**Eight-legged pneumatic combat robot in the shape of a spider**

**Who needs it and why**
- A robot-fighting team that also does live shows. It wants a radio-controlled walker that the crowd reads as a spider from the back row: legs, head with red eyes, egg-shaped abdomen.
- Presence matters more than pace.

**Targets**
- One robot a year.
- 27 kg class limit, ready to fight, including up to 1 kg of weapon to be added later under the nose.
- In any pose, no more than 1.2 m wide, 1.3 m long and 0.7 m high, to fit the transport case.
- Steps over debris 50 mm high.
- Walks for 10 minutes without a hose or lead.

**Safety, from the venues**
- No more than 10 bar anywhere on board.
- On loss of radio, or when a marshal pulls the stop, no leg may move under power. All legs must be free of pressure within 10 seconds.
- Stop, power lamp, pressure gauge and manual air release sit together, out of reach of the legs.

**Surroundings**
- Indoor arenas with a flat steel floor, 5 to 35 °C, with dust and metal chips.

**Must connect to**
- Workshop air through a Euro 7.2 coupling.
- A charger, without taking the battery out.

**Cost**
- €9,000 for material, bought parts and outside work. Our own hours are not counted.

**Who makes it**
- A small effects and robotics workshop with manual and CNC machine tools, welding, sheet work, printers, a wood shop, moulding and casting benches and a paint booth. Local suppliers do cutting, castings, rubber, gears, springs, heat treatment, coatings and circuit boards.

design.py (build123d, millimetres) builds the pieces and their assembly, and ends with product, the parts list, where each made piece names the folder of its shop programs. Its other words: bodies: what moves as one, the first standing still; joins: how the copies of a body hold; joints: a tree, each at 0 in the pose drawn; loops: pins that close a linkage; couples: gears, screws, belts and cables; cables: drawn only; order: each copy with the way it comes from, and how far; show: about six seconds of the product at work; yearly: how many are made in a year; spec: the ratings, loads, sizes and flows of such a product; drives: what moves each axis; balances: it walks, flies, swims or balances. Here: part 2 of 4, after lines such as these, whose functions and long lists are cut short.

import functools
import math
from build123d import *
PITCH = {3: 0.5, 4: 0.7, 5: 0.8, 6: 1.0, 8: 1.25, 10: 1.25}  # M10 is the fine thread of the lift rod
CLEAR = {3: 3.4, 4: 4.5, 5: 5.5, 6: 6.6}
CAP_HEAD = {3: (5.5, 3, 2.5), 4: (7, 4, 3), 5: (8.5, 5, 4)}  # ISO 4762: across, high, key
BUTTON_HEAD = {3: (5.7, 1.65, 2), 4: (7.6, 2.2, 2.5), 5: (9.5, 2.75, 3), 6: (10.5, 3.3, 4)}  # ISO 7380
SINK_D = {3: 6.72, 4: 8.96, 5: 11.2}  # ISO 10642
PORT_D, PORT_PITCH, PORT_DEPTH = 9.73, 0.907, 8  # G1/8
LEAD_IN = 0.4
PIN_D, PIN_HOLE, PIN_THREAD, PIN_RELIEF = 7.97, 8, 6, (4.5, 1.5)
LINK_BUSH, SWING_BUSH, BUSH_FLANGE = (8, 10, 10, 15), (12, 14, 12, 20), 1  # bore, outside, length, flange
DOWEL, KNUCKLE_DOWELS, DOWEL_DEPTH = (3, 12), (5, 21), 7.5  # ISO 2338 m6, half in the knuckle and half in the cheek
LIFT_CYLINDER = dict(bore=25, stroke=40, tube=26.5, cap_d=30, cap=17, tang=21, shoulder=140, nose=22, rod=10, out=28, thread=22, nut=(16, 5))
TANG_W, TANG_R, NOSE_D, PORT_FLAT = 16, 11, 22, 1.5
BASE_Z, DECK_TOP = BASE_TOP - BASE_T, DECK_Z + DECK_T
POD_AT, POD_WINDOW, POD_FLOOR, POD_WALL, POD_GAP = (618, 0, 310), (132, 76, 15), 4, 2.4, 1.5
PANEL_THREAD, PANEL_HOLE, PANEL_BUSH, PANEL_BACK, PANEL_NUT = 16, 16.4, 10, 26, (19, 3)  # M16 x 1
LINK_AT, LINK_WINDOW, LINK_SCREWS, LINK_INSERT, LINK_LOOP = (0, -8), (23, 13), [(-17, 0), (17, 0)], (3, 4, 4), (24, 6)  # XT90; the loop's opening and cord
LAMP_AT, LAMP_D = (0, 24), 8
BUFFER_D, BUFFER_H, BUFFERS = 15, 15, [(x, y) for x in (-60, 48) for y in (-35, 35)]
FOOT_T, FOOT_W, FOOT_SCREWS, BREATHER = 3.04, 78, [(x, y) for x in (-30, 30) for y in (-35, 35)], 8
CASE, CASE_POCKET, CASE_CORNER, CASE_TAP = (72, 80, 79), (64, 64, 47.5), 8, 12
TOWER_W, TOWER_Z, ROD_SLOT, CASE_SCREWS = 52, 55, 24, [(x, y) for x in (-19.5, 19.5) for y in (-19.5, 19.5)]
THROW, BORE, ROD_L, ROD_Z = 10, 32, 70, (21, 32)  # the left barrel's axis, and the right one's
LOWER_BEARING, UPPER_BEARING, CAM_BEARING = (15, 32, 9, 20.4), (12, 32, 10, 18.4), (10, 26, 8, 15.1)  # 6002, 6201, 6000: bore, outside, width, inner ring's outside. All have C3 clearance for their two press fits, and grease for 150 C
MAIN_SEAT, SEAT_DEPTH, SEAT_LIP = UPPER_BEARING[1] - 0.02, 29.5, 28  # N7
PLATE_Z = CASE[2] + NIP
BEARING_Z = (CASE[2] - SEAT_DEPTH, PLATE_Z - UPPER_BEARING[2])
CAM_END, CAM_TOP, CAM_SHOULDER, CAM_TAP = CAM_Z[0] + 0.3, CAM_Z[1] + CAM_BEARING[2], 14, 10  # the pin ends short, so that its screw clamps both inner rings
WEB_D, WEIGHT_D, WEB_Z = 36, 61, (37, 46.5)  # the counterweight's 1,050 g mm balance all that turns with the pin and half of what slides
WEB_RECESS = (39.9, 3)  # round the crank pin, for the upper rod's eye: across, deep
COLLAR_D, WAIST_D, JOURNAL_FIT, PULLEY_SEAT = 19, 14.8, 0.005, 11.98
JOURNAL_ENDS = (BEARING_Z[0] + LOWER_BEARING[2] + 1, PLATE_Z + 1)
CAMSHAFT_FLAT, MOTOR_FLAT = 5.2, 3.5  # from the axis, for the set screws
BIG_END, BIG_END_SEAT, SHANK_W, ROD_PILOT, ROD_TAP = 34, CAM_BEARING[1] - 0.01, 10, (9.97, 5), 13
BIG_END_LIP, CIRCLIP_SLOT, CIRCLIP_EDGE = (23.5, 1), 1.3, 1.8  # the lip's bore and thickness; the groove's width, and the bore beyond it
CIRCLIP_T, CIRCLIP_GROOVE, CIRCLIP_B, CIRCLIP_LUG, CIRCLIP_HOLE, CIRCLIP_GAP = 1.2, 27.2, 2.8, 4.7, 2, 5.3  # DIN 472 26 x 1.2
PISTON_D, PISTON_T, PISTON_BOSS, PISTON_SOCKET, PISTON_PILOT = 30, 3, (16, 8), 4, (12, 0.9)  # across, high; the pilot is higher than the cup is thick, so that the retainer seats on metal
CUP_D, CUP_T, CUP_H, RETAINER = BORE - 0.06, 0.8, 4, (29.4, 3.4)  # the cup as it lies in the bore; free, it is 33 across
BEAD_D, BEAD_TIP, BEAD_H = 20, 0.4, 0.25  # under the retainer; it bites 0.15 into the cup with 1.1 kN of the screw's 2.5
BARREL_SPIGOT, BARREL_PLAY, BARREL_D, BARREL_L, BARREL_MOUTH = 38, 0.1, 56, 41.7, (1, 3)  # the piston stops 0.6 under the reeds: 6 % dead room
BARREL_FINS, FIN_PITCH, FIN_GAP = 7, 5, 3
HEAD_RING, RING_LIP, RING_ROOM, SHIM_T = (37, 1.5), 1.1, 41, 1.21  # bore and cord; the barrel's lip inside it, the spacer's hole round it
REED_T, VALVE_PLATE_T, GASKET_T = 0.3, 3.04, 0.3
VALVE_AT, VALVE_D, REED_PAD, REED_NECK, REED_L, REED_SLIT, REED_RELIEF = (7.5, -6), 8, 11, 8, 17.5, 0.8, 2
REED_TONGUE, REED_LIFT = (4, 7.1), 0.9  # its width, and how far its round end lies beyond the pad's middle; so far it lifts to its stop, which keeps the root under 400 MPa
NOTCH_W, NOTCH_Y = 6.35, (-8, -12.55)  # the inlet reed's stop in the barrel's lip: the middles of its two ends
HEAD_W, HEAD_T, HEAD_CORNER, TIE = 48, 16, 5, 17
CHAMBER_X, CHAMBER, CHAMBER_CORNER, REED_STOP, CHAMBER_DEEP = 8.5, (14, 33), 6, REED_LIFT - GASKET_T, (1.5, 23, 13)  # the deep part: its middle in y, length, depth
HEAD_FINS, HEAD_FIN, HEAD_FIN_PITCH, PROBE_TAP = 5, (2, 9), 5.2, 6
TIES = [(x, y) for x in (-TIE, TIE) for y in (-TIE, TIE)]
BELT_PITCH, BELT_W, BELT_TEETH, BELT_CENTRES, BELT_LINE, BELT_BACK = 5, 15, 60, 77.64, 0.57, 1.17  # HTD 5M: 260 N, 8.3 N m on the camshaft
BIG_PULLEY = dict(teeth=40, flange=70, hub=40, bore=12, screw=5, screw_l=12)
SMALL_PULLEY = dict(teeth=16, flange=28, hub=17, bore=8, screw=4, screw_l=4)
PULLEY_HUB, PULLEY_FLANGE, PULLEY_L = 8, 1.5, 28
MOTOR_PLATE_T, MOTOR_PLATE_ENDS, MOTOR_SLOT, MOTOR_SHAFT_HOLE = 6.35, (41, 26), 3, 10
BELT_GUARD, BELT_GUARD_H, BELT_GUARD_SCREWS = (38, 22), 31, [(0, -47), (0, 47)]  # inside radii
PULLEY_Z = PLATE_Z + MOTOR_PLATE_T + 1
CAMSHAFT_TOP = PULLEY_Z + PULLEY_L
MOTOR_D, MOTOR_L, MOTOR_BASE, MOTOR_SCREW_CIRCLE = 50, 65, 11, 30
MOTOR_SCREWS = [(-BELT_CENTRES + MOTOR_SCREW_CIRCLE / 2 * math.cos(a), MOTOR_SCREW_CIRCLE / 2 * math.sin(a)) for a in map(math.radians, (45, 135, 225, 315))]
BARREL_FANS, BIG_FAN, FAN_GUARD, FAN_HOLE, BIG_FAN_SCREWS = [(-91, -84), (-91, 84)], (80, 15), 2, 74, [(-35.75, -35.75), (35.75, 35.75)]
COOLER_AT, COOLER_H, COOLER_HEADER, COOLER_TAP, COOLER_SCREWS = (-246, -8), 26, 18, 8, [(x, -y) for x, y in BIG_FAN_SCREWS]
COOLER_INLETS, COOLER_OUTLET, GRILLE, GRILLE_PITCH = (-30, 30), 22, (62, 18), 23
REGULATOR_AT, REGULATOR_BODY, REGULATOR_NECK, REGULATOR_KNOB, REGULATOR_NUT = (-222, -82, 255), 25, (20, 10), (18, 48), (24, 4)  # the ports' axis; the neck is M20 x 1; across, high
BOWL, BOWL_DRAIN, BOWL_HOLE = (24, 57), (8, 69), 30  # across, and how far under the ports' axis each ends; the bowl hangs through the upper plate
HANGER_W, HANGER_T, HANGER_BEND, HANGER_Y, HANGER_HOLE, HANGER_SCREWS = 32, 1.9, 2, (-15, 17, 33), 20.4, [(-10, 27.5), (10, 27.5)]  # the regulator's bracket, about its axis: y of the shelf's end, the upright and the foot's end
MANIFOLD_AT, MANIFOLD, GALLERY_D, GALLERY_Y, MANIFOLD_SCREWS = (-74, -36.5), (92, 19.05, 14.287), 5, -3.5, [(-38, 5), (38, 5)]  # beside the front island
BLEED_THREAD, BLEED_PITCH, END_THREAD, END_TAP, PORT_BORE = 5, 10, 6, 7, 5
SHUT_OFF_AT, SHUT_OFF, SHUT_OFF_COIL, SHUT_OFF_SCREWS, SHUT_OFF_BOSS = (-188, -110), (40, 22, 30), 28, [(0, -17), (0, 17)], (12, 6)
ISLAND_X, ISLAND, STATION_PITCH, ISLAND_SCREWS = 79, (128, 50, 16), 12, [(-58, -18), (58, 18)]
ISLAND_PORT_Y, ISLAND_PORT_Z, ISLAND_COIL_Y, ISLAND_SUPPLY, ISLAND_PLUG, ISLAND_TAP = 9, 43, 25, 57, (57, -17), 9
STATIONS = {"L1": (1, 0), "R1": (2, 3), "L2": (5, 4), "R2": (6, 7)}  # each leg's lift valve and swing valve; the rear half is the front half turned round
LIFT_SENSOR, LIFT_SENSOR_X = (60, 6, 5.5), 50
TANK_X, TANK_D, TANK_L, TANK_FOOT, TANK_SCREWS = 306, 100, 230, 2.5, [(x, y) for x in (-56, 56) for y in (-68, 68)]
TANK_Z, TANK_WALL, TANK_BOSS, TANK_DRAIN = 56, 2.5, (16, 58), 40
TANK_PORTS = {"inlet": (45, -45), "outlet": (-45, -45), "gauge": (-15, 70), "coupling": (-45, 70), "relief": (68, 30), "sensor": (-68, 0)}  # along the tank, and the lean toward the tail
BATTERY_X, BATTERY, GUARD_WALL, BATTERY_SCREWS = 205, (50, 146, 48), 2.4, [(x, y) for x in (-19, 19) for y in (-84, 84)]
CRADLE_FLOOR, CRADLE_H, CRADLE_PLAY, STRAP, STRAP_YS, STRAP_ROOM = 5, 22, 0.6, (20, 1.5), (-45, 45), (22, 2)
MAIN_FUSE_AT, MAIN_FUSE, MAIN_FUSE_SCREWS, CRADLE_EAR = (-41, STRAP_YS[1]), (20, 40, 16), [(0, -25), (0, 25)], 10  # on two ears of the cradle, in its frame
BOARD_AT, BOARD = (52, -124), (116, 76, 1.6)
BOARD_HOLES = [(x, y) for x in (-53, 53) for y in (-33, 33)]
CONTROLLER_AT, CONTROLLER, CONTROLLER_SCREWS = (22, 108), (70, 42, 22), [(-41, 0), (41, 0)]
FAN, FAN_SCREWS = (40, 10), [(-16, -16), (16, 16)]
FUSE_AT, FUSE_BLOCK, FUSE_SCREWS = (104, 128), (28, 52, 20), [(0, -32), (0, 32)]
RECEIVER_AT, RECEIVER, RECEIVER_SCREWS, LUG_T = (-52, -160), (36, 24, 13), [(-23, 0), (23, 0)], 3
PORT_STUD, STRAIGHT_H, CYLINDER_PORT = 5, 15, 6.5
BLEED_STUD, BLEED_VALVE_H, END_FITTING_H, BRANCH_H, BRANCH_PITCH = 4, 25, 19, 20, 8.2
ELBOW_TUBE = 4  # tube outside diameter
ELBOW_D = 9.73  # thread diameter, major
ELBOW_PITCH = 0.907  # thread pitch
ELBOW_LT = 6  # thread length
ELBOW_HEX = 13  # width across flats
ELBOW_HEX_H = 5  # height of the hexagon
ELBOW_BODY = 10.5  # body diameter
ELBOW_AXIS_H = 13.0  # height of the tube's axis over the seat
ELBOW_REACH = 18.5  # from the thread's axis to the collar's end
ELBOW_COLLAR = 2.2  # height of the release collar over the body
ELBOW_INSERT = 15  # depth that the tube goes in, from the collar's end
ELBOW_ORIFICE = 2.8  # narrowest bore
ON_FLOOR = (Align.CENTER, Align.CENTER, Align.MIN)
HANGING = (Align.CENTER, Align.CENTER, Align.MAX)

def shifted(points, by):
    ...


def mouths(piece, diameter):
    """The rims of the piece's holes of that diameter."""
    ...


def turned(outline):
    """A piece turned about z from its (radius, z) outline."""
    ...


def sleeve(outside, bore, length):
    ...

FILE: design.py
# ---------------------------------------------------------------- Compressor
BARREL_IN = (CASE[1] - CASE_POCKET[1]) / 2
BARREL_SEAT, TIE_TAP = BARREL_IN + 0.5, BARREL_IN + 1.5


def make_crankcase():
    """Open below; the camshaft's bearings sit in its tower and the barrels in its ends. The rods come up through a slot under each barrel."""
    with BuildPart() as case:
        with BuildSketch():
            RectangleRounded(CASE[0], CASE[1], 4)
        extrude(amount=TOWER_Z)
        with BuildSketch():
            RectangleRounded(TOWER_W, TOWER_W, 6)
        extrude(amount=CASE[2])
        with BuildSketch():
            RectangleRounded(CASE_POCKET[0], CASE_POCKET[1], CASE_CORNER)
        extrude(amount=CASE_POCKET[2], mode=Mode.SUBTRACT)
        with Locations((0, 0, CASE[2])):
            CounterBoreHole(SEAT_LIP / 2, MAIN_SEAT / 2, SEAT_DEPTH)  # for a 6002 and a 6201
            with Locations(*CASE_SCREWS):
                Hole(2.5, CASE_TAP)  # M5
        chamfer(mouths(case, MAIN_SEAT).sort_by(Axis.Z)[-1], LEAD_IN)
        with Locations(*FOOT_SCREWS):
            Cylinder(2, CASE_TAP, align=ON_FLOOR, mode=Mode.SUBTRACT)  # M4
        for s, z in zip((-1, 1), ROD_Z):
            with Locations(Location((0, s * CASE[1] / 2, z), (-90 * s, 0, 0))):
                Cylinder(BARREL_SPIGOT / 2, BARREL_SEAT, align=HANGING, mode=Mode.SUBTRACT)  # H7
                Cone(BARREL_SPIGOT / 2, BARREL_SPIGOT / 2 + LEAD_IN, LEAD_IN, align=HANGING, mode=Mode.SUBTRACT)
                with Locations(*TIES):
                    Cylinder(2, TIE_TAP, align=HANGING, mode=Mode.SUBTRACT)  # M4
            with Locations((0, s * CASE[1] / 2, 0)):
                Box(ROD_SLOT, 4 * BARREL_IN, z, align=ON_FLOOR, mode=Mode.SUBTRACT)
    return case.part


def make_foot_plate():
    with BuildPart() as plate:
        with BuildSketch():
            RectangleRounded(CASE[0], FOOT_W, 4)
            for x, y in BUFFERS:
                SlotCenterPoint((x * 0.7, y * 0.8), (x, y), BUFFER_D + 3)
            Circle(BREATHER / 2, mode=Mode.SUBTRACT)
        extrude(amount=FOOT_T)
        with Locations(*FOOT_SCREWS, *BUFFERS):
            Hole(CLEAR[4] / 2)
    return plate.part


def make_motor_plate():
    """Lies on the upper bearing's outer ring, and springs by the nip as its screws draw it onto the tower. The motor slides in its slots to tension the belt."""
    with BuildPart() as plate:
        with BuildSketch():
            add(belt_outline(*MOTOR_PLATE_ENDS))
            SlotCenterPoint((0, 0), BELT_GUARD_SCREWS[1], 12)
            Circle(SEAT_LIP / 2, mode=Mode.SUBTRACT)
            with Locations((-BELT_CENTRES, 0)):
                SlotCenterToCenter(MOTOR_SLOT, MOTOR_SHAFT_HOLE, mode=Mode.SUBTRACT)
            with Locations(*MOTOR_SCREWS):
                SlotCenterToCenter(MOTOR_SLOT, CLEAR[4], mode=Mode.SUBTRACT)
        extrude(amount=MOTOR_PLATE_T, dir=(0, 0, 1))
        with Locations(*[(x, y, MOTOR_PLATE_T) for x, y in CASE_SCREWS]):
            CounterSinkHole(CLEAR[5] / 2, SINK_D[5] / 2, counter_sink_angle=90)
        with Locations(*BELT_GUARD_SCREWS):
            Hole(2)  # M4
    return plate.part


def belt_outline(big, small):
    """Round the camshaft at the origin and the motor at -x."""
    lean = math.asin((big - small) / BELT_CENTRES)
    a, b = (-big * math.sin(lean), big * math.cos(lean)), (-BELT_CENTRES - small * math.sin(lean), small * math.cos(lean))
    with BuildSketch() as face:
        with BuildLine():
            Line(a, b)
            ThreePointArc(b, (-BELT_CENTRES - small, 0), (b[0], -b[1]))
            Line((b[0], -b[1]), (a[0], -a[1]))
            ThreePointArc((a[0], -a[1]), (big, 0), a)
        make_face()
    return face.sketch


def make_belt_guard():
    """Keeps fingers and tubes out of the belt."""
    with BuildPart() as hood:
        extrude(belt_outline(*[r + GUARD_WALL for r in BELT_GUARD]), amount=BELT_GUARD_H + GUARD_WALL, dir=(0, 0, 1))
        with BuildSketch():
            SlotCenterPoint((0, 0), BELT_GUARD_SCREWS[1], 10)
        extrude(amount=3)
        extrude(belt_outline(*BELT_GUARD), amount=BELT_GUARD_H, dir=(0, 0, 1), mode=Mode.SUBTRACT)
        with Locations(*BELT_GUARD_SCREWS):
            Hole(CLEAR[4] / 2)
    return hood.part


def make_camshaft():
    """Overhung: the crank pin lies below the web at +x, the counterweight at -x. The journals are stepped, so that each bearing is pressed on from above by its inner ring."""
    lower, upper, cam = ((bearing[0] + JOURNAL_FIT) / 2 for bearing in (LOWER_BEARING, UPPER_BEARING, CAM_BEARING))  # k5
    p, w = PULLEY_SEAT / 2, WAIST_D / 2
    with BuildPart() as shaft:
        with BuildSketch(Plane.XY.offset(WEB_Z[0])) as web:
            Circle(WEIGHT_D / 2)
            Rectangle(WEIGHT_D, WEIGHT_D + 2, align=(Align.MAX, Align.CENTER), mode=Mode.INTERSECT)
            Circle(WEB_D / 2)
            fillet([v for v in web.sketch_local.vertices() if abs(abs(v.Y) - WEB_D / 2) < 0.01], 7)
        extrude(amount=WEB_Z[1] - WEB_Z[0])
        with Locations((THROW, 0, WEB_Z[0])):
            Cylinder(WEB_RECESS[0] / 2, WEB_RECESS[1], align=ON_FLOOR, mode=Mode.SUBTRACT)
        add(turned([(0, WEB_Z[1]), (COLLAR_D / 2, WEB_Z[1]), (COLLAR_D / 2, BEARING_Z[0]), (lower, BEARING_Z[0]), (lower, JOURNAL_ENDS[0]), (w, JOURNAL_ENDS[0] + LEAD_IN), (w, BEARING_Z[1]),
                    (upper, BEARING_Z[1]), (upper, JOURNAL_ENDS[1]), (p, JOURNAL_ENDS[1]), (p, CAMSHAFT_TOP - 0.8), (p - 0.8, CAMSHAFT_TOP), (0, CAMSHAFT_TOP)]))
        with Locations((THROW, 0, WEB_Z[1])):
            Cylinder(CAM_SHOULDER / 2, WEB_Z[1] - CAM_TOP, align=HANGING)
            Cylinder(cam, WEB_Z[1] - CAM_END, align=HANGING)
        chamfer(shaft.edges().group_by(Axis.Z)[0], LEAD_IN)
        with Locations((THROW, 0, CAM_END)):
            Cylinder(3, CAM_TAP, align=ON_FLOOR, mode=Mode.SUBTRACT)  # M6
        with Locations((0, CAMSHAFT_FLAT, PULLEY_Z)):
            Box(PULLEY_SEAT, p, PULLEY_L, align=(Align.CENTER, Align.MIN, Align.MIN), mode=Mode.SUBTRACT)
    return shaft.part


BEARING_SPACER = (UPPER_BEARING[1] - 0.1, SEAT_LIP, BEARING_Z[1] - BEARING_Z[0] - LOWER_BEARING[2])
ROD_END = ROD_L - CUP_H / 2 - PISTON_BOSS[1] + PISTON_SOCKET
ROD_FACE = CAM_BEARING[2] / 2
BIG_END_Z = (-ROD_FACE - BIG_END_LIP[1], ROD_FACE + CIRCLIP_SLOT + CIRCLIP_EDGE)


def make_bearing_spacer():
    return sleeve(*BEARING_SPACER)


def rod_outline():
    with BuildSketch() as side:
        Circle(BIG_END / 2)
        Rectangle(ROD_END, SHANK_W, align=(Align.MIN, Align.CENTER))
        fillet([v for v in side.vertices() if 0 < v.X < BIG_END / 2], 10)
    return side.sketch


def make_connecting_rod():
    """The bearing's middle is the origin; its outer ring is shut in between a lip and a circlip. The piston is fast on the rod's end and rocks with it, so that only its cup touches the bore."""
    with BuildPart() as rod:
        extrude(Pos(0, 0, BIG_END_Z[0]) * rod_outline(), amount=ROD_FACE - BIG_END_Z[0], dir=(0, 0, 1))
        Cylinder(BIG_END / 2, BIG_END_Z[1], align=ON_FLOOR)
        with Locations((0, 0, BIG_END_Z[1])):
            CounterBoreHole(BIG_END_LIP[0] / 2, BIG_END_SEAT / 2, BIG_END_Z[1] + ROD_FACE)  # M7
        chamfer(mouths(rod, BIG_END_SEAT).sort_by(Axis.Z)[-1], LEAD_IN)
        with Locations((0, 0, ROD_FACE)):
            Cylinder(CIRCLIP_GROOVE / 2, CIRCLIP_SLOT, align=ON_FLOOR, mode=Mode.SUBTRACT)
        with BuildSketch(Plane.YZ.offset(ROD_END)):
            Circle(SHANK_W)
            Circle(ROD_PILOT[0] / 2, mode=Mode.SUBTRACT)
        extrude(amount=-ROD_PILOT[1], mode=Mode.SUBTRACT)
        with Locations(Location((ROD_END, 0, 0), (0, 90, 0))):
            Cylinder(2, ROD_TAP, align=HANGING, mode=Mode.SUBTRACT)  # M4
    return rod.part


def make_piston():
    """The cup lies on z = 0, round the pilot; the socket below takes the rod's end."""
    r, b, s, p, h = PISTON_D / 2, PISTON_BOSS[0] / 2, SHANK_W / 2, PISTON_PILOT[0] / 2, CLEAR[4] / 2
    foot, floor = -PISTON_BOSS[1], PISTON_SOCKET - PISTON_BOSS[1]
    return turned([(h, floor), (s, floor), (s, foot + LEAD_IN), (s + LEAD_IN, foot), (b, foot), (b, -PISTON_T), (r, -PISTON_T), (r, 0), (p, 0), (p, PISTON_PILOT[1]), (h, PISTON_PILOT[1])])


def make_cup_retainer():
    """Seats on the piston's pilot, metal on metal. Its bead holds and seals the cup, and it fills the cup, so that little dead room is left."""
    r, tip = BEAD_D / 2, BEAD_TIP / 2
    with BuildPart() as disc:
        Cylinder(RETAINER[0] / 2, RETAINER[1], align=ON_FLOOR)
        chamfer(disc.edges().group_by(Axis.Z)[0], LEAD_IN)
        add(turned([(r - tip - BEAD_H, 0), (r - tip, -BEAD_H), (r + tip, -BEAD_H), (r + tip + BEAD_H, 0)]))
        with Locations((0, 0, RETAINER[1])):
            CounterSinkHole(CLEAR[4] / 2, SINK_D[4] / 2, counter_sink_angle=90)
    return disc.part


FIN_GAPS = [FIN_GAP + k * FIN_PITCH for k in range(BARREL_FINS)]
NOTCH_Z = BARREL_L + SHIM_T - REED_LIFT
NOTCHES = [[tuple(Vector(VALVE_AT[0], y).rotate(Axis.Z, turn))[:2] for y in NOTCH_Y] for turn in (0, 90, 180, 270)]


def make_barrel():
    """Its lowest fin bears on the crankcase at z = 0; the mouth's cone closes the cup as it goes in. A notch in the lip stops the inlet reed's tongue; there are four, so that it fits any way round."""
    r, s, b, lip = BARREL_D / 2, (BARREL_SPIGOT - BARREL_PLAY) / 2, BORE / 2, HEAD_RING[0] / 2
    with BuildPart() as barrel:
        add(turned([(b + BARREL_MOUTH[0], -BARREL_IN), (s - LEAD_IN, -BARREL_IN), (s, LEAD_IN - BARREL_IN), (s, 0), (r, 0), (r, BARREL_L), (lip, BARREL_L), (lip, BARREL_L + RING_LIP),
                    (b, BARREL_L + RING_LIP), (b, BARREL_MOUTH[1] - BARREL_IN)]))
        for z in FIN_GAPS:
            add(ring(BARREL_SPIGOT, BARREL_D + 2, FIN_GAP, z), mode=Mode.SUBTRACT)
        with BuildSketch(Plane.XY.offset(NOTCH_Z)):
            for inner, outer in NOTCHES:
                SlotCenterPoint((Vector(inner) + Vector(outer)) / 2, outer, NOTCH_W)
        extrude(amount=RING_LIP, mode=Mode.SUBTRACT)
        with Locations(*TIES):
            Hole(CLEAR[4] / 2)
    return barrel.part


def head_plate(thick, openings):
    """One layer of the stack that the tie screws clamp on the barrel."""
    with BuildPart() as plate:
        with BuildSketch():
            RectangleRounded(HEAD_W, HEAD_W, HEAD_CORNER)
            add(openings, mode=Mode.SUBTRACT)
            with Locations(*TIES):
                Circle(CLEAR[4] / 2, mode=Mode.SUBTRACT)
        extrude(amount=thick)
    return plate.part


def make_head_spacer():
    """Keeps the valves clear of the piston, and is the outer wall of the O-ring that seals them."""
    with BuildSketch() as room:
        Circle(RING_ROOM / 2)
    return head_plate(SHIM_T, room.sketch)


def reed_outline(grown):
    wide, reach = REED_TONGUE
    with BuildSketch() as reed:
        Circle(REED_PAD / 2 + grown)
        Rectangle(REED_NECK + 2 * grown, REED_L, align=(Align.CENTER, Align.MIN))
        SlotCenterPoint((0, 0), (0, -reach), wide + 2 * grown)
        fillet([v for v in reed.vertices() if 0 < v.Y < REED_L - 1], REED_NECK - grown)
        fillet([v for v in reed.vertices() if 0.1 - reach < v.Y < -1], REED_RELIEF - grown)
    return reed.sketch


def make_reed_plate():
    """One reed and one hole. Under the valve plate its reed is the inlet, and its tongue stops in the barrel's notch; turned round on top of it, the outlet. The slit ends in round reliefs."""
    x, y = VALVE_AT
    with BuildSketch() as openings:
        with Locations(VALVE_AT):
            add(reed_outline(REED_SLIT))
            add(reed_outline(0), mode=Mode.SUBTRACT)
        with Locations(*[(x + s * (REED_NECK + REED_RELIEF) / 2, y + REED_L) for s in (-1, 1)]):
            Circle(REED_RELIEF / 2)
        with Locations((-x, -y)):
            Circle(VALVE_D / 2)
    return head_plate(REED_T, openings.sketch)


def make_valve_plate():
    with BuildSketch() as seats:
        with Locations(*[(s * VALVE_AT[0], s * VALVE_AT[1]) for s in (-1, 1)]):
            Circle(VALVE_D / 2)
    return head_plate(VALVE_PLATE_T, seats.sketch)


def chambers(middle, long):
    """The inlet's at +x and the outlet's at -x."""
    with BuildSketch() as rooms:
        with Locations(*[(s * CHAMBER_X, s * middle) for s in (-1, 1)]):
            RectangleRounded(CHAMBER[0], long, CHAMBER_CORNER)
    return rooms.sketch


def make_head_gasket():
    return head_plate(GASKET_T, chambers(0, CHAMBER[1]))


HEAD_PORTS = [Location((s * HEAD_W / 2, s * CHAMBER_DEEP[0], HEAD_T / 2), (0, 90 * s, 0)) for s in (-1, 1)]  # outlet and inlet, z outward
PROBE_SEAT = Location((0, HEAD_W / 2, HEAD_T / 2), (-90, 0, 0))


def make_cylinder_head():
    """The shallow end of the outlet's chamber is the stop for its reed's tongue."""
    with BuildPart() as head:
        with BuildSketch():
            RectangleRounded(HEAD_W, HEAD_W, HEAD_CORNER)
        extrude(amount=HEAD_T)
        with Locations((0, 0, HEAD_T)):
            with GridLocations(HEAD_FIN_PITCH, 0, HEAD_FINS, 1):
                Box(HEAD_FIN[0], HEAD_W, HEAD_FIN[1], align=ON_FLOOR)
        with Locations(*TIES):
            Hole(CLEAR[4] / 2)
        extrude(chambers(0, CHAMBER[1]), amount=REED_STOP, mode=Mode.SUBTRACT)
        extrude(chambers(*CHAMBER_DEEP[:2]), amount=CHAMBER_DEEP[2], mode=Mode.SUBTRACT)
        with Locations(*HEAD_PORTS):
            Cylinder(PORT_D / 2, HEAD_W / 2 - CHAMBER_X, align=HANGING, mode=Mode.SUBTRACT)  # G1/8
        with Locations(PROBE_SEAT):
            Cylinder(1.5, PROBE_TAP, align=HANGING, mode=Mode.SUBTRACT)  # M3
    return head.part

# ---------------------------------------------------------------- Air and electrics
BLEED_PORTS = [Pos((k - 3.5) * BLEED_PITCH, GALLERY_Y, MANIFOLD[2]) for k in range(8)]  # z outward
END_PORTS = [Location((s * MANIFOLD[0] / 2, GALLERY_Y, MANIFOLD[2] / 2), (0, 90 * s, 0)) for s in (-1, 1)]  # the outer end, the inner one


def make_manifold():
    """Takes the eight bleed valves of one island's lift cylinders; its gallery is open to the islands' supply."""
    with BuildPart() as block:
        Box(*MANIFOLD, align=ON_FLOOR)
        with Locations(*END_PORTS):
            Cylinder(GALLERY_D / 2, MANIFOLD[0] / 2, align=HANGING, mode=Mode.SUBTRACT)
            Cylinder(END_THREAD / 2, END_TAP, align=HANGING, mode=Mode.SUBTRACT)  # M6
        with Locations(*BLEED_PORTS):
            Cylinder(BLEED_THREAD / 2, (MANIFOLD[2] - GALLERY_D) / 2, align=HANGING, mode=Mode.SUBTRACT)  # M5
            Cylinder((BLEED_THREAD - PITCH[BLEED_THREAD]) / 2, MANIFOLD[2] / 2, align=HANGING, mode=Mode.SUBTRACT)
        with Locations(*MANIFOLD_SCREWS):
            Hole(2)  # M4
    return block.part


HANGER_H = REGULATOR_AT[2] + REGULATOR_BODY / 2 - DECK_TOP


def make_regulator_bracket():
    """A Z of sheet: its foot stands on the upper plate, and the regulator hangs upright from its shelf by a nut."""
    end, wall, toe = HANGER_Y
    with BuildPart() as bracket:
        with BuildSketch(Plane.YZ) as side:
            Polygon((end, HANGER_H), (wall, HANGER_H), (wall, 0), (toe, 0), (toe, HANGER_T), (wall + HANGER_T, HANGER_T), (wall + HANGER_T, HANGER_H + HANGER_T), (end, HANGER_H + HANGER_T), align=None)
            for heights, radius in (((HANGER_T, HANGER_H), HANGER_BEND), ((0, HANGER_H + HANGER_T), HANGER_BEND + HANGER_T)):
                fillet([v for v in side.vertices() if wall - 0.01 < v.X < wall + HANGER_T + 0.01 and any(abs(v.Y - z) < 0.01 for z in heights)], radius)
        extrude(amount=HANGER_W / 2, both=True)
        with Locations((0, 0, HANGER_H)):
            Hole(HANGER_HOLE / 2)
        with Locations(*HANGER_SCREWS):
            Hole(CLEAR[3] / 2)
    return bracket.part


def make_battery_cradle():
    """An open tray. Two straps pass under its floor and over the pack, which comes out without a tool. Two ears beside the pack's socket carry the main fuse."""
    wide, long = (size + CRADLE_PLAY for size in BATTERY[:2])
    with BuildPart() as tray:
        with BuildSketch():
            RectangleRounded(wide + 2 * GUARD_WALL, 2 * BATTERY_SCREWS[-1][1] + 14, 5)
        extrude(amount=CRADLE_FLOOR)
        with BuildSketch():
            RectangleRounded(wide + 2 * GUARD_WALL, long + 2 * GUARD_WALL, 3)
        extrude(amount=CRADLE_H)
        with BuildSketch(Plane.XY.offset(CRADLE_H)):
            for x, y in shifted(MAIN_FUSE_SCREWS, MAIN_FUSE_AT):
                SlotCenterPoint(((x - wide / 2) / 2, y), (x, y), CRADLE_EAR)
        extrude(amount=-CRADLE_EAR)
        with Locations(*[(x, y, CRADLE_H) for x, y in shifted(MAIN_FUSE_SCREWS, MAIN_FUSE_AT)]):
            Hole(LINK_INSERT[1] / 2)
        with Locations((0, 0, CRADLE_FLOOR)):
            Box(wide, long, CRADLE_H, align=ON_FLOOR, mode=Mode.SUBTRACT)
        with Locations(*[(0, y) for y in STRAP_YS]):
            Box(wide + 1, *STRAP_ROOM, align=ON_FLOOR, mode=Mode.SUBTRACT)
            with GridLocations(BATTERY[0] + 2 * GUARD_WALL, 0, 2, 1):
                Box(2 * GUARD_WALL, STRAP_ROOM[0], CRADLE_H, align=ON_FLOOR, mode=Mode.SUBTRACT)
        with Locations(*BATTERY_SCREWS):
            Hole(CLEAR[4] / 2)
    return tray.part


def make_control_board():
    with BuildPart() as board:
        Box(*BOARD, align=ON_FLOOR)
        with Locations(*BOARD_HOLES):
            Hole(1.6)
    return board.part


# ---------------------------------------------------------------- Bought parts
def socket(key, top, depth):
    with BuildPart() as hollow:
        with BuildSketch(Plane.XY.offset(top)):
            RegularPolygon(key / 2, 6, major_radius=False)
        extrude(amount=-depth)
    return hollow.part


def screw(d, length, head, key, top, depth):
    """The head's outline runs from the shank outward and up."""
    with BuildPart() as piece:
        add(turned([(0, -length), (0.38 * d, -length), (d / 2, 0.12 * d - length), *head, (0, top)]))
        add(socket(key, top, depth), mode=Mode.SUBTRACT)
    return piece.part


def make_cap_screw(d, length):
    across, high, key = CAP_HEAD[d]
    return screw(d, length, [(d / 2, 0), (across / 2, 0), (across / 2, 0.9 * high), (0.45 * across, high)], key, high, 0.55 * high)


def make_button_screw(d, length):
    across, high, key = BUTTON_HEAD[d]
    return screw(d, length, [(d / 2, 0), (across / 2, 0), (across / 2, 0.15 * high), (0.42 * across, 0.55 * high), (0.25 * across, high)], key, high, 0.6 * high)


def make_countersunk_screw(d, length):
    return screw(d, length, [(d / 2, (d - SINK_D[d]) / 2), (SINK_D[d] / 2, 0)], BUTTON_HEAD[d][2], 0, 0.45 * d)


def hexagon(across, high, z=0, bore=0):
    with BuildPart() as piece:
        with BuildSketch(Plane.XY.offset(z)):
            RegularPolygon(across / 2, 6, major_radius=False)
            if bore:
                Circle(bore / 2, mode=Mode.SUBTRACT)
        extrude(amount=high)
    return piece.part


def make_hexagon_screw(length):
    """ISO 4017 M4."""
    return hexagon(7, 2.8) + turned([(0, -length), (1.55, -length), (2, 0.48 - length), (2, 0), (0, 0)])


def make_dowel():
    r, long = DOWEL[0] / 2, DOWEL[1]
    return turned([(0, 0), (r - 0.3, 0), (r, 0.3), (r, long - 0.3), (r - 0.3, long), (0, long)])


def make_panel_nut():
    return hexagon(*PANEL_NUT, bore=PANEL_THREAD)


def make_regulator_nut():
    return hexagon(*REGULATOR_NUT, bore=REGULATOR_NECK[0])


def make_circlip():
    """As it lies in its groove; the gap is at -y."""
    outer = CIRCLIP_GROOVE / 2
    reach, across = outer - CIRCLIP_LUG + CIRCLIP_HOLE, CIRCLIP_GAP / 2 + CIRCLIP_HOLE
    turn = math.asin(across / reach)
    with BuildPart() as clip:
        with BuildSketch() as flat:
            Circle(outer + CIRCLIP_B)
            with Locations((0, -0.2 * CIRCLIP_B)):
                Circle(outer - 0.8 * CIRCLIP_B, mode=Mode.SUBTRACT)  # it thins toward its lugs
            with Locations(Rot(0, 0, math.degrees(turn)) * Pos(-CIRCLIP_GAP / 4, -outer)):
                Rectangle(2 * CIRCLIP_HOLE + CIRCLIP_GAP / 2, 2 * CIRCLIP_LUG)
            mirror(about=Plane.YZ)
            Circle(outer, mode=Mode.INTERSECT)
            Rectangle(CIRCLIP_GAP, 2 * outer, align=(Align.CENTER, Align.MAX), mode=Mode.SUBTRACT)
            fillet(flat.vertices(), 0.2 * CIRCLIP_B)
            with Locations(*[(s * across, -reach * math.cos(turn)) for s in (-1, 1)]):
                Circle(CIRCLIP_HOLE / 2, mode=Mode.SUBTRACT)  # for the pliers
        extrude(amount=CIRCLIP_T)
    return clip.part


def make_jam_nut(cylinder):
    return hexagon(*cylinder["nut"], bore=cylinder["rod"])


def ring(bore, outside, high, z=0):
    return turned([(bore / 2, z), (outside / 2, z), (outside / 2, z + high), (bore / 2, z + high)])


def make_lock_nut():
    """ISO 10511 M4."""
    return hexagon(7, 3.2, bore=4) + ring(4, 6.4, 1.8, 3.2)


def make_washer(size):
    return ring(*size)


def make_flanged_bush(bore, outside, length, flange):
    b, r, end = bore / 2 + 0.02, outside / 2, BUSH_FLANGE - length
    return turned([(b, end), (r - 0.3, end), (r, end + 0.6), (r, 0), (flange / 2, 0), (flange / 2, BUSH_FLANGE), (b, BUSH_FLANGE)])


def make_inner_ring(bore, outside, width, middle):
    return ring(bore, middle, width)


def make_outer_ring(bore, outside, width, middle):
    return ring(middle + 0.2, outside, width)


def make_insert(d, outside, length):
    return ring(d, outside, length, -length)


def o_ring(middle, cord):
    with BuildPart() as seal:
        Torus(middle / 2, cord / 2)
    return seal.part


def make_piston_cup():
    """Its lip is part of a ball, so that it seals as the piston rocks."""
    with BuildPart() as hollow:
        with Locations((0, 0, CUP_H / 2)):
            Sphere(CUP_D / 2 - CUP_T)
        split(bisect_by=Plane.XY.offset(CUP_T))
    with BuildPart() as cup:
        add(ring(PISTON_PILOT[0] + 0.2, BORE + 1, CUP_H))
        with Locations((0, 0, CUP_H / 2)):
            Sphere(CUP_D / 2, mode=Mode.INTERSECT)
        add(hollow.part, mode=Mode.SUBTRACT)
    return cup.part


def make_head_ring():
    """Squeezed 19 % between barrel and reed plate."""
    return o_ring(sum(HEAD_RING), HEAD_RING[1])


def cylinder_ports(c):
    """Rear and front port, z outward."""
    return [Location((x, 0, PORT_FLAT - c["cap_d"] / 2), (180, 0, 0)) for x in (c["tang"] + c["cap"] / 2, c["shoulder"] - c["cap"] / 2)]


def make_cylinder_body(c):
    cap, tube, rear, front, nose = c["cap_d"] / 2, c["tube"] / 2, c["tang"] + c["cap"], c["shoulder"] - c["cap"], c["shoulder"] + c["nose"]
    with BuildPart() as body:
        with BuildSketch():
            Polygon((-TANG_R, 0), (-TANG_R, TANG_R), (c["tang"], TANG_R), (c["tang"], cap - 0.6), (c["tang"] + 0.6, cap), (rear - 0.6, cap), (rear, cap - 0.6), (rear, tube), (front, tube), (front, cap - 0.6), (front + 0.6, cap),
                    (c["shoulder"] - 0.6, cap), (c["shoulder"], cap - 0.6), (c["shoulder"], NOSE_D / 2), (nose - 1, NOSE_D / 2), (nose, NOSE_D / 2 - 1), (nose, c["rod"] / 2 + 0.05), (front, c["rod"] / 2 + 0.05),
                    (front, c["bore"] / 2), (rear, c["bore"] / 2), (rear, 0), align=None)
        revolve(axis=Axis.X)
        with BuildSketch(Plane.XZ):  # the tang's round end
            Circle(TANG_R + 0.01)
            Rectangle(nose + 1, 2 * c["cap_d"], align=(Align.MIN, Align.CENTER))
        extrude(amount=c["cap_d"], both=True, mode=Mode.INTERSECT)
        with Locations(*[(c["tang"], s * (TANG_W / 2 + 5), 0) for s in (-1, 1)]):  # its flats
            Box(50, 10, 2 * TANG_R + 1, align=(Align.MAX, Align.CENTER, Align.CENTER), mode=Mode.SUBTRACT)
        Cylinder(PIN_HOLE / 2 + 0.02, 2 * TANG_W, rotation=(90, 0, 0), mode=Mode.SUBTRACT)
        with Locations(*cylinder_ports(c)):
            Box(c["cap"] - 0.6, c["cap_d"], 3, align=ON_FLOOR, mode=Mode.SUBTRACT)
            Cylinder(PORT_D / 2, CYLINDER_PORT, align=HANGING, mode=Mode.SUBTRACT)
    return body.part


def make_cylinder_rod(c):
    """Drawn in, in the body's frame."""
    rear, face, tip = c["tang"] + c["cap"], c["shoulder"] - c["cap"] - c["stroke"], c["shoulder"] + c["out"] + c["thread"]
    with BuildPart() as rod:
        with BuildSketch():
            Polygon((rear, 0), (rear, c["bore"] / 2 - 0.05), (face, c["bore"] / 2 - 0.05), (face, c["rod"] / 2), (tip - 0.7, c["rod"] / 2), (tip, c["rod"] / 2 - 0.7), (tip, 0), align=None)
        revolve(axis=Axis.X)
    return rod.part


LIFT_SENSOR_Z = -(LIFT_CYLINDER["tube"] + LIFT_SENSOR[2]) / 2


def make_lift_sensor():
    """Lies under the lift cylinder's tube, in that frame."""
    long, wide, high = LIFT_SENSOR
    with BuildPart() as sensor:
        with BuildSketch(Plane.YZ.offset(LIFT_SENSOR_X)):
            with Locations((0, LIFT_SENSOR_Z + 0.5)):
                RectangleRounded(wide, high + 1, 0.3)
            Circle(LIFT_CYLINDER["tube"] / 2 + 0.03, mode=Mode.SUBTRACT)
        extrude(amount=long)
    return sensor.part


def port_unit(outline, bore=0, across=13, stud=(PORT_D, PORT_STUD)):
    """Screws into a port at z = 0, G1/8 unless the stud says otherwise: stud, hexagon, and a round body from (radius, z) points."""
    r, long = stud[0] / 2, stud[1]
    with BuildPart() as unit:
        add(turned([(0, -long), (r, -long), (r, 4), *outline, (0, outline[-1][1])]))
        add(hexagon(across, 4.5))
        if bore:
            with Locations((0, 0, outline[-1][1])):
                CounterBoreHole(min(bore / 2 - 0.6, r - 1.3), bore / 2 + 0.05, 8)
    return unit.part


def make_bleed_valve():
    """Air passes from the tube into the thread only."""
    return port_unit([(3.9, 4), (3.9, BLEED_VALVE_H - 2), (3.4, BLEED_VALVE_H - 2), (3.4, BLEED_VALVE_H)], 4, 8, (BLEED_THREAD, BLEED_STUD))


def make_manifold_fitting():
    return port_unit([(5.9, 4), (5.9, END_FITTING_H - 2.5), (5, END_FITTING_H - 2.5), (5, END_FITTING_H)], 6, 12, (END_THREAD, PORT_STUD))


def make_lift_branch():
    """A Y whose stem plugs into a port of the island, whose mouth is z = 0; its two mouths lie along y."""
    with BuildPart() as branch:
        add(turned([(0, -10), (2.05, -10), (2.05, 0), (3, 0), (3, 4), (0, 4)]))
        with BuildSketch(Plane.XY.offset(4)):
            SlotCenterToCenter(BRANCH_PITCH, BRANCH_PITCH, rotation=90)
        extrude(amount=BRANCH_H - 4)
        with Locations((0, 0, BRANCH_H)):
            with GridLocations(0, BRANCH_PITCH, 1, 2):
                Hole(2.05, 13)
        with Locations((0, 0, 7)):
            Cylinder(1.25, BRANCH_PITCH, rotation=(90, 0, 0), mode=Mode.SUBTRACT)
            Cylinder(1.25, BRANCH_H, align=HANGING, mode=Mode.SUBTRACT)
    return branch.part


def make_straight_fitting(tube):
    return port_unit([(tube / 2 + 3, 4), (tube / 2 + 3, STRAIGHT_H - 2), (tube / 2 + 2, STRAIGHT_H - 2), (tube / 2 + 2, STRAIGHT_H)], tube)


def make_elbow_stud():
    with BuildPart() as stud:
        with BuildSketch():
            RegularPolygon(ELBOW_HEX / 2, 6, major_radius=False)
        extrude(amount=ELBOW_HEX_H)
        Cylinder(ELBOW_D / 2, ELBOW_LT, align=(Align.CENTER, Align.CENTER, Align.MAX))
        chamfer(stud.faces().sort_by(Axis.Z)[0].edges(), ELBOW_PITCH * 0.6)
        Cylinder(ELBOW_ORIFICE / 2 + 1, ELBOW_HEX_H + 4, align=(Align.CENTER, Align.CENTER, Align.MIN))  # the body swivels on this
        Cylinder(ELBOW_ORIFICE / 2, 80, mode=Mode.SUBTRACT)
    return stud.part


def make_elbow_body():
    up, out = (Align.CENTER, Align.CENTER, Align.MIN), (0, 90, 0)
    with BuildPart() as body:
        with Locations((0, 0, ELBOW_HEX_H + 0.1)):
            Cylinder(ELBOW_BODY / 2, ELBOW_AXIS_H - ELBOW_HEX_H - 0.1, align=up)
        with Locations(Location((0, 0, ELBOW_AXIS_H), out)):
            Cylinder(ELBOW_BODY / 2, ELBOW_REACH - ELBOW_COLLAR, align=up)
            Sphere(ELBOW_BODY / 2)
        chamfer(body.faces().sort_by(Axis.X)[-1].edges(), 0.6)
        with Locations((0, 0, ELBOW_HEX_H)):
            Cylinder(ELBOW_ORIFICE / 2 + 1.05, 4.1, align=up, mode=Mode.SUBTRACT)
            Cylinder(ELBOW_ORIFICE / 2, ELBOW_AXIS_H - ELBOW_HEX_H, align=up, mode=Mode.SUBTRACT)
        with Locations(Location((0, 0, ELBOW_AXIS_H), out)):
            Cylinder(ELBOW_ORIFICE / 2, ELBOW_REACH, align=up, mode=Mode.SUBTRACT)
        with Locations(Location((ELBOW_REACH - ELBOW_INSERT, 0, ELBOW_AXIS_H), out)):
            Cylinder(ELBOW_TUBE / 2 + 0.1, ELBOW_INSERT, align=up, mode=Mode.SUBTRACT)  # the tube stops here
        with Locations(Location((ELBOW_REACH - ELBOW_COLLAR - 6, 0, ELBOW_AXIS_H), out)):
            Cylinder(ELBOW_TUBE / 2 + 1, 6, align=up, mode=Mode.SUBTRACT)  # room for the collar's sleeve
    return body.part


def make_elbow_collar():
    up, out, x = (Align.CENTER, Align.CENTER, Align.MIN), (0, 90, 0), ELBOW_REACH - ELBOW_COLLAR
    with BuildPart() as collar:
        with Locations(Location((x - 4.5, 0, ELBOW_AXIS_H), out)):
            Cylinder(ELBOW_TUBE / 2 + 0.95, 4.5 + ELBOW_COLLAR, align=up)
        with Locations(Location((x + 1.1, 0, ELBOW_AXIS_H), out)):
            Cylinder(ELBOW_TUBE / 2 + 2, ELBOW_COLLAR - 1.1, align=up)
        chamfer(collar.faces().sort_by(Axis.X)[-1].edges(), 0.3)
        with Locations(Location((x, 0, ELBOW_AXIS_H), out)):
            Cylinder(ELBOW_TUBE / 2 + 0.1, 20, mode=Mode.SUBTRACT)
    return collar.part


CHECK_VALVE_H, SENSOR_H, UNLOADER_H, PROBE_H = 28, 38, 52, 9


def make_check_valve():
    return port_unit([(6.2, 4), (6.2, CHECK_VALVE_H - 2), (5, CHECK_VALVE_H - 2), (5, CHECK_VALVE_H)], 6)


def make_hot_fitting():
    with BuildPart() as fitting:
        add(port_unit([(5, 4), (5, STRAIGHT_H)], 6))
        add(hexagon(12, 8, STRAIGHT_H - 8, 10))  # its nut
    return fitting.part


def make_intake_filter():
    with BuildPart() as unit:
        add(port_unit([(6, 4), (6, 6), (11, 8), (11, 34), (9, 36)]))
        Hole(3.5)
    return unit.part


def make_unloader():
    with BuildPart() as valve:
        add(port_unit([(8, 4), (8, 22), (11, 22), (11, UNLOADER_H - 4), (4, UNLOADER_H - 4), (4, UNLOADER_H)], across=17))
        with Locations(Location((0, 0, 13), (90, 0, 0))):
            Cylinder(4, 20, align=ON_FLOOR)  # silencer
    return valve.part


def make_head_probe():
    with BuildPart() as probe:
        add(turned([(0, -4), (1.5, -4), (1.5, PROBE_H), (0, PROBE_H)]))
        add(hexagon(5.5, 6))
    return probe.part


def cooler_ports():
    """On the header, z outward: the two inlets, the relief valve's between them, the outlet and the unloader's."""
    x, half = (BIG_FAN[0] + COOLER_HEADER) / 2, BIG_FAN[0] / 2
    return [Location((x, y, COOLER_H)) for y in (*COOLER_INLETS, 0)] + [Location((half + COOLER_HEADER, COOLER_OUTLET, COOLER_H / 2), (0, 90, 0)), Location((x, half, COOLER_H / 2), (-90, 0, 0))]


def make_aftercooler():
    """A finned core of the fan's size, with all ports in one header; its passes are left out"""
    side = BIG_FAN[0]
    with BuildPart() as cooler:
        with Locations((COOLER_HEADER / 2, 0)):
            Box(side + COOLER_HEADER, side, COOLER_H, align=ON_FLOOR)
        with GridLocations(0, 5.5, 1, 12):
            Box(GRILLE[0], 4, COOLER_H, align=ON_FLOOR, mode=Mode.SUBTRACT)
        with Locations(*cooler_ports()):
            Cylinder(PORT_D / 2, PORT_DEPTH - 1, align=HANGING, mode=Mode.SUBTRACT)
        with Locations(*COOLER_SCREWS):
            Cylinder(2, COOLER_TAP, align=ON_FLOOR, mode=Mode.SUBTRACT)  # M4
        with Locations(*[(x, y, COOLER_H) for x, y in BIG_FAN_SCREWS]):
            Cylinder(1.5, COOLER_TAP, align=HANGING, mode=Mode.SUBTRACT)  # M3
    return cooler.part


def make_relief_valve():
    return port_unit([(6, 4), (6, 22), (4, 24), (1.5, 24), (1.5, 28), (4, 28), (4, 31)])


def make_pressure_sensor():
    return port_unit([(8, 4), (8, SENSOR_H - 10), (5, SENSOR_H - 8), (5, SENSOR_H)], across=17)


def panel_unit(outline, tube=0):
    """Goes through the pod's floor, whose face is z = 0, into a nut: its front from (radius, z) points, and a push-in port behind."""
    r = PANEL_THREAD / 2
    with BuildPart() as unit:
        add(turned([(0, -PANEL_BACK), (r - 1, -PANEL_BACK), (r - 1, -PANEL_BUSH), (r, -PANEL_BUSH), (r, 0), *outline, (0, outline[-1][1])]))
        if tube:
            with Locations((0, 0, -PANEL_BACK)):
                Cylinder(tube / 2 + 0.05, 8, align=ON_FLOOR, mode=Mode.SUBTRACT)
    return unit.part


def make_workshop_coupling():
    """Euro 7.2 plug."""
    return panel_unit([(10, 0), (10, 5), (6, 5), (6, 12), (4.7, 13), (4.7, 16), (6, 17), (6, 19), (5, 20), (5, 25)], 6)


def make_tank_gauge():
    return panel_unit([(13.5, 0), (13.5, 11), (12.5, 12)], 6)


def make_charge_socket():
    """GX16."""
    with BuildPart() as unit:
        add(panel_unit([(9.5, 0), (9.5, 1.5), (8, 1.5), (8, 7)]))
        with Locations((0, 0, 7)):
            with PolarLocations(4, 8):
                Hole(0.8, 6)
    return unit.part


DUMP_OUTLET = (0, 1 - PANEL_THREAD / 2, 12 - PANEL_BACK)


def make_dump_valve():
    """Its outlet looks down."""
    with BuildPart() as valve:
        add(panel_unit([(10, 0), (10, 4), (5, 4), (5, 10)], 6))
        with Locations(Location((0, 0, 8), (-20, 0, 0))):
            Cone(2.5, 4, 22, align=ON_FLOOR)  # toggle
        with Locations(Location(DUMP_OUTLET, (-90, 0, 0))):
            Cylinder(3.05, 6, align=ON_FLOOR, mode=Mode.SUBTRACT)
    return valve.part


SHUT_OFF_INLET = (-SHUT_OFF[0] / 2 - SHUT_OFF_BOSS[1], 0, MANIFOLD[2] / 2)


def make_shut_off_valve():
    """The inlet looks forward, the outlet down through the plate, the silencer back."""
    across, long = SHUT_OFF_BOSS
    with BuildPart() as valve:
        add(lugged_box(SHUT_OFF, SHUT_OFF_SCREWS))
        Cylinder(SHUT_OFF[1] / 2 - 0.5, SHUT_OFF[2] + SHUT_OFF_COIL, align=ON_FLOOR)
        with Locations(Location(SHUT_OFF_INLET, (0, 90, 0))):
            Cylinder(across / 2, SHUT_OFF[0] + 4 * long, align=ON_FLOOR)
        Cylinder(across / 2, long, align=HANGING)
        with Locations(Location(SHUT_OFF_INLET, (0, 90, 0)), (0, 0, -long)):
            Cylinder(3.05, 12, align=ON_FLOOR, mode=Mode.SUBTRACT)
    return valve.part


REGULATOR_PORTS = [Location((s * REGULATOR_BODY / 2, 0, 0), (0, 90 * s, 0)) for s in (1, -1)]  # inlet and outlet, z outward


def make_regulator():
    """The ports' axis is x. The knob stands above it, the filter's bowl and drain hang below, and the gauge looks to -y."""
    half, (neck, knob, bowl, drain) = REGULATOR_BODY / 2, (size[0] / 2 for size in (REGULATOR_NECK, REGULATOR_KNOB, BOWL, BOWL_DRAIN))
    with BuildPart() as unit:
        Box(REGULATOR_BODY, REGULATOR_BODY, REGULATOR_BODY)
        add(turned([(0, -BOWL_DRAIN[1]), (drain, -BOWL_DRAIN[1]), (drain, -BOWL[1]), (bowl - 5, -BOWL[1]), (bowl, 5 - BOWL[1]), (bowl, 0), (neck, 0), (neck, half + REGULATOR_NECK[1]),
                    (knob, half + REGULATOR_NECK[1]), (knob, REGULATOR_KNOB[1] - 1), (knob - 1, REGULATOR_KNOB[1]), (0, REGULATOR_KNOB[1])]))
        with Locations(Location((0, -half, 0), (90, 0, 0))):
            add(turned([(0, 0), (6, 0), (6, 4), (11.5, 4), (11.5, 14), (0, 14)]))  # gauge
        with Locations(*REGULATOR_PORTS):
            Cylinder(PORT_D / 2, PORT_DEPTH - 1, align=HANGING, mode=Mode.SUBTRACT)
            Cylinder(PORT_BORE / 2, half, align=HANGING, mode=Mode.SUBTRACT)
    return unit.part


def station_x(station):
    return (station - 3.5) * STATION_PITCH


def sensor_socket(leg):
    """On the island, beside the leg's lift valve."""
    return station_x(STATIONS[leg][0]), ISLAND_COIL_Y * (1 if leg[0] == "R" else -1)


def make_valve_island():
    with BuildPart() as island:
        Box(*ISLAND, align=ON_FLOOR)
        with Locations((0, 0, ISLAND[2])):
            with GridLocations(STATION_PITCH, 0, 8, 1):
                Box(STATION_PITCH - 1.5, 36, 20, align=ON_FLOOR)  # valve
                with GridLocations(0, 2 * ISLAND_COIL_Y, 1, 2):
                    Box(STATION_PITCH - 2, 16, 23, align=ON_FLOOR)  # coils
                with GridLocations(0, 2 * ISLAND_PORT_Y, 1, 2):
                    Cylinder(4, ISLAND_PORT_Z - ISLAND[2], align=ON_FLOOR)
            with Locations(*map(sensor_socket, STATIONS)):
                Cylinder(4, ISLAND_PORT_Z - ISLAND[2], align=ON_FLOOR)
            with GridLocations(2 * ISLAND_SUPPLY, 0, 2, 1):
                Cylinder(5.5, ISLAND_PORT_Z - ISLAND[2], align=ON_FLOOR)
            with Locations(ISLAND_PLUG):
                Box(11, 15, ISLAND_PORT_Z - ISLAND[2], align=ON_FLOOR)
            with Locations((-ISLAND_PLUG[0], -ISLAND_PLUG[1])):
                Cylinder(5, 18, align=ON_FLOOR)  # silencer
        with Locations((0, 0, ISLAND_PORT_Z)):
            with GridLocations(STATION_PITCH, 2 * ISLAND_PORT_Y, 8, 2):
                Hole(2.05, 10)
            with GridLocations(2 * ISLAND_SUPPLY, 0, 2, 1):
                Hole(3.05, 12)
        with Locations(*ISLAND_SCREWS):
            Cylinder(2, ISLAND_TAP, align=ON_FLOOR, mode=Mode.SUBTRACT)  # M4
    return island.part


def make_blanking_plug():
    return turned([(0, -8), (3.05, -8), (3.05, 0), (4.5, 0), (4.5, 8), (0, 8)])


def tank_ports():
    """Each G1/8 port, z outward; the drain lies level with the tank's floor."""
    ports = {name: Location((0, y, TANK_Z), (0, lean, 0)) * Pos(0, 0, TANK_BOSS[1]) for name, (y, lean) in TANK_PORTS.items()}
    return ports | {"drain": Location((TANK_DRAIN, 0, TANK_Z - TANK_D / 2 + TANK_WALL + 2), (0, 90, 0))}


def make_reservoir():
    """Lies along y on two welded feet. The air passes through it from end to end, and leaves its water there."""
    with BuildPart() as tank:
        with BuildSketch():
            with GridLocations(0, 2 * TANK_SCREWS[-1][1], 1, 2):
                RectangleRounded(2 * TANK_SCREWS[-1][0] + 16, 22, 4)
        extrude(amount=TANK_FOOT)
        with GridLocations(0, 2 * TANK_SCREWS[-1][1], 1, 2):
            Box(50, 4, 14, align=ON_FLOOR)
        with Locations(Location((0, 0, TANK_Z), (90, 0, 0))):
            Cylinder(TANK_D / 2, TANK_L)
        fillet(tank.edges().filter_by(GeomType.CIRCLE).filter_by(lambda e: e.radius > TANK_D / 2 - 1 and abs(e.center().Y) > TANK_L / 2 - 1), 35)
        with Locations(*tank_ports().values()):
            Cylinder(TANK_BOSS[0] / 2, TANK_DRAIN, align=HANGING)
            Cylinder(PORT_D / 2, PORT_DEPTH - 1, align=HANGING, mode=Mode.SUBTRACT)
            Cylinder(PORT_BORE / 2, TANK_DRAIN, align=HANGING, mode=Mode.SUBTRACT)
        with Locations(Location((0, 0, TANK_Z), (90, 0, 0))):
            Cylinder(TANK_D / 2 - TANK_WALL, TANK_L - 70, mode=Mode.SUBTRACT)
        with Locations(*TANK_SCREWS):
            Cylinder(CLEAR[5] / 2, 8, mode=Mode.SUBTRACT)
    return tank.part


def make_pulley(teeth, flange, hub, bore, screw, screw_l):
    tips = teeth * BELT_PITCH / (2 * math.pi) - BELT_LINE
    with BuildSketch() as groove:
        Polygon((0.3, 1.65), (-2.16, 1.3), (-2.16, -1.3), (0.3, -1.65), align=None)
    with BuildPart() as pulley:
        with BuildSketch(Plane.XY.offset(PULLEY_HUB)):
            Circle(tips)
            with PolarLocations(tips, teeth):
                add(groove.sketch, mode=Mode.SUBTRACT)
        extrude(amount=PULLEY_L - PULLEY_HUB)
        with Locations((0, 0, PULLEY_HUB), (0, 0, PULLEY_L - PULLEY_FLANGE)):
            Cylinder(flange / 2, PULLEY_FLANGE, align=ON_FLOOR)
        Cylinder(hub / 2, PULLEY_HUB, align=ON_FLOOR)
        Hole(bore / 2)
        with Locations(*[Location((0, 0, PULLEY_HUB / 2), turn) for turn in ((-90, 0, 0), (0, 90, 0))]):
            Cylinder(screw / 2, hub, align=ON_FLOOR, mode=Mode.SUBTRACT)
    return pulley.part


def make_set_screw(d, length):
    """ISO 4026; its top face lies on z = 0."""
    return screw(d, length, [(d / 2, 0)], d / 2, 0, 0.45 * length)


def make_belt():
    """Drawn without its teeth"""
    pitch_radii = [pulley["teeth"] * BELT_PITCH / (2 * math.pi) for pulley in (BIG_PULLEY, SMALL_PULLEY)]
    with BuildPart() as belt:
        extrude(belt_outline(*[r + BELT_BACK for r in pitch_radii]), amount=BELT_W / 2, both=True)
        extrude(belt_outline(*[r - BELT_LINE for r in pitch_radii]), amount=BELT_W / 2, both=True, mode=Mode.SUBTRACT)
    return belt.part


def make_motor_stator():
    """The mounting face is z = 0; the motor hangs below it."""
    with BuildPart() as stator:
        add(turned([(4.05, 0), (MOTOR_D / 2 - 5, 0), (MOTOR_D / 2, -5), (MOTOR_D / 2, -MOTOR_BASE), (MOTOR_D / 2 - 4.5, -MOTOR_BASE), (MOTOR_D / 2 - 4.5, 8 - MOTOR_L), (4.05, 8 - MOTOR_L)]))
        with Locations(*shifted(MOTOR_SCREWS, (BELT_CENTRES, 0))):
            Hole(2, 7)  # M4
    return stator.part


def make_motor_bell():
    r, s, tip = MOTOR_D / 2, SMALL_PULLEY["bore"] / 2, CAMSHAFT_TOP - PLATE_Z
    with BuildPart() as bell:
        add(turned([(0, -MOTOR_L), (r - 4, -MOTOR_L), (r, 4 - MOTOR_L), (r, -MOTOR_BASE - 0.5), (r - 4, -MOTOR_BASE - 0.5), (r - 4, 7.8 - MOTOR_L), (s, 7.8 - MOTOR_L), (s, tip), (0, tip)]))
        with Locations((0, 0, -MOTOR_L)):
            with PolarLocations(13, 6):
                Cylinder(4, 16, mode=Mode.SUBTRACT)  # cooling holes
        with Locations((0, MOTOR_FLAT, tip)):
            Box(2 * s, s, PULLEY_L, align=(Align.CENTER, Align.MIN, Align.MAX), mode=Mode.SUBTRACT)
    return bell.part


def make_rubber_buffer():
    r = BUFFER_D / 2
    return turned([(0, -10), (2, -10), (2, 0), (r, 0), (r, BUFFER_H), (2, BUFFER_H), (2, BUFFER_H - 5), (0, BUFFER_H - 5)])


def lugged_box(size, screws):
    """A cased unit with a lug for each M3 screw."""
    with BuildPart() as unit:
        with BuildSketch():
            RectangleRounded(size[0], size[1], 2)
        extrude(amount=size[2])
        with BuildSketch():
            SlotCenterPoint((0, 0), screws[0], 8)
        extrude(amount=LUG_T)
        with Locations(*screws):
            Hole(CLEAR[3] / 2)
    return unit.part


def make_motor_controller():
    with BuildPart() as unit:
        add(lugged_box(CONTROLLER, CONTROLLER_SCREWS))
        with Locations((0, 0, CONTROLLER[2])):
            with GridLocations(0, 4.4, 1, 6):
                Box(CONTROLLER[0], 2.6, 9, align=HANGING, mode=Mode.SUBTRACT)  # heat sink
            with Locations(*FAN_SCREWS):
                Hole(1.5, 8)  # M3
    return unit.part


def make_fan():
    with BuildPart() as fan:
        with BuildSketch():
            RectangleRounded(FAN[0], FAN[0], 3)
            Circle(FAN[0] / 2 - 1.3, mode=Mode.SUBTRACT)
            Circle(10.5)
            with PolarLocations(14.5, 7):
                Rectangle(10, 2.5, rotation=25)
        extrude(amount=FAN[1])
        with GridLocations(2 * FAN_SCREWS[1][0], 2 * FAN_SCREWS[1][1], 2, 2):
            Hole(1.75)
    return fan.part


def make_cooling_fan():
    """It blows toward its mounting face, z = 0; the finger guard covers its intake."""
    side, high = BIG_FAN
    with BuildPart() as fan:
        with BuildSketch():
            RectangleRounded(side, side, 4)
            Circle(side / 2 - 2, mode=Mode.SUBTRACT)
        extrude(amount=high + FAN_GUARD)
        with BuildSketch():
            Circle(16)
            with PolarLocations(25, 7):
                Rectangle(22, 3, rotation=25)
        extrude(amount=high)
        with BuildSketch(Plane.XY.offset(high)):
            with GridLocations(7, 0, 9, 1):
                Rectangle(1.5, side - 2)
        extrude(amount=FAN_GUARD)
        with GridLocations(2 * BIG_FAN_SCREWS[1][0], 2 * BIG_FAN_SCREWS[1][1], 2, 2):
            Hole(1.75)
    return fan.part


def make_main_fuse():
    with BuildPart() as unit:
        add(lugged_box(MAIN_FUSE, MAIN_FUSE_SCREWS))
        with Locations((0, 0, MAIN_FUSE[2])):
            Box(12, 32, 12, align=ON_FLOOR)  # the cap over the blade
    return unit.part


def make_fuse_block():
    with BuildPart() as unit:
        add(lugged_box(FUSE_BLOCK, FUSE_SCREWS))
        with Locations((-7, 0, FUSE_BLOCK[2])):
            Box(5, 19, 6, align=ON_FLOOR)  # the board's fuse
    return unit.part


def make_receiver():
    with BuildPart() as unit:
        add(lugged_box(RECEIVER, RECEIVER_SCREWS))
        with Locations(Location((0, 8, RECEIVER[2] - 3), (0, -90, 0))):
            Cylinder(1.2, 70, align=ON_FLOOR)  # aerial
    return unit.part


LINK_SOCKET_H = 14


def make_link_socket():
    """XT90 panel socket; its mouth looks along -z, through the pod's floor."""
    with BuildPart() as unit:
        add(lugged_box((*LINK_WINDOW, LINK_SOCKET_H), LINK_SCREWS))
        Box(LINK_WINDOW[0] - 2, LINK_WINDOW[1] - 2, 8, align=HANGING)
        Box(LINK_WINDOW[0] - 5, LINK_WINDOW[1] - 5, 16, mode=Mode.SUBTRACT)
    return unit.part

def make_power_link():
    """A shorted XT90 plug with a loop that takes a finger."""
    opening, cord = LINK_LOOP
    with BuildPart() as plug:
        Box(LINK_WINDOW[0] - 4.95, LINK_WINDOW[1] - 4.95, 16)  # tight in its socket
        with Locations((0, 0, -8)):
            Box(LINK_WINDOW[0] - 2, LINK_WINDOW[1] - 2, 12, align=HANGING)
        with Locations((0, 0, -21 - opening / 2)):
            Torus((opening + cord) / 2, cord / 2, rotation=(90, 0, 0))
    return plug.part


LAMP_H = 16


def make_power_lamp():
    """Snaps into the pod's floor, whose face is z = 0."""
    r = LAMP_D / 2 + 0.1
    return turned([(0, -7), (3, -6), (4, -2), (5.5, -2), (5.5, 0), (r, 0), (r, POD_FLOOR), (r + 0.4, POD_FLOOR), (r - 0.5, POD_FLOOR + 4), (r - 0.5, LAMP_H), (0, LAMP_H)])
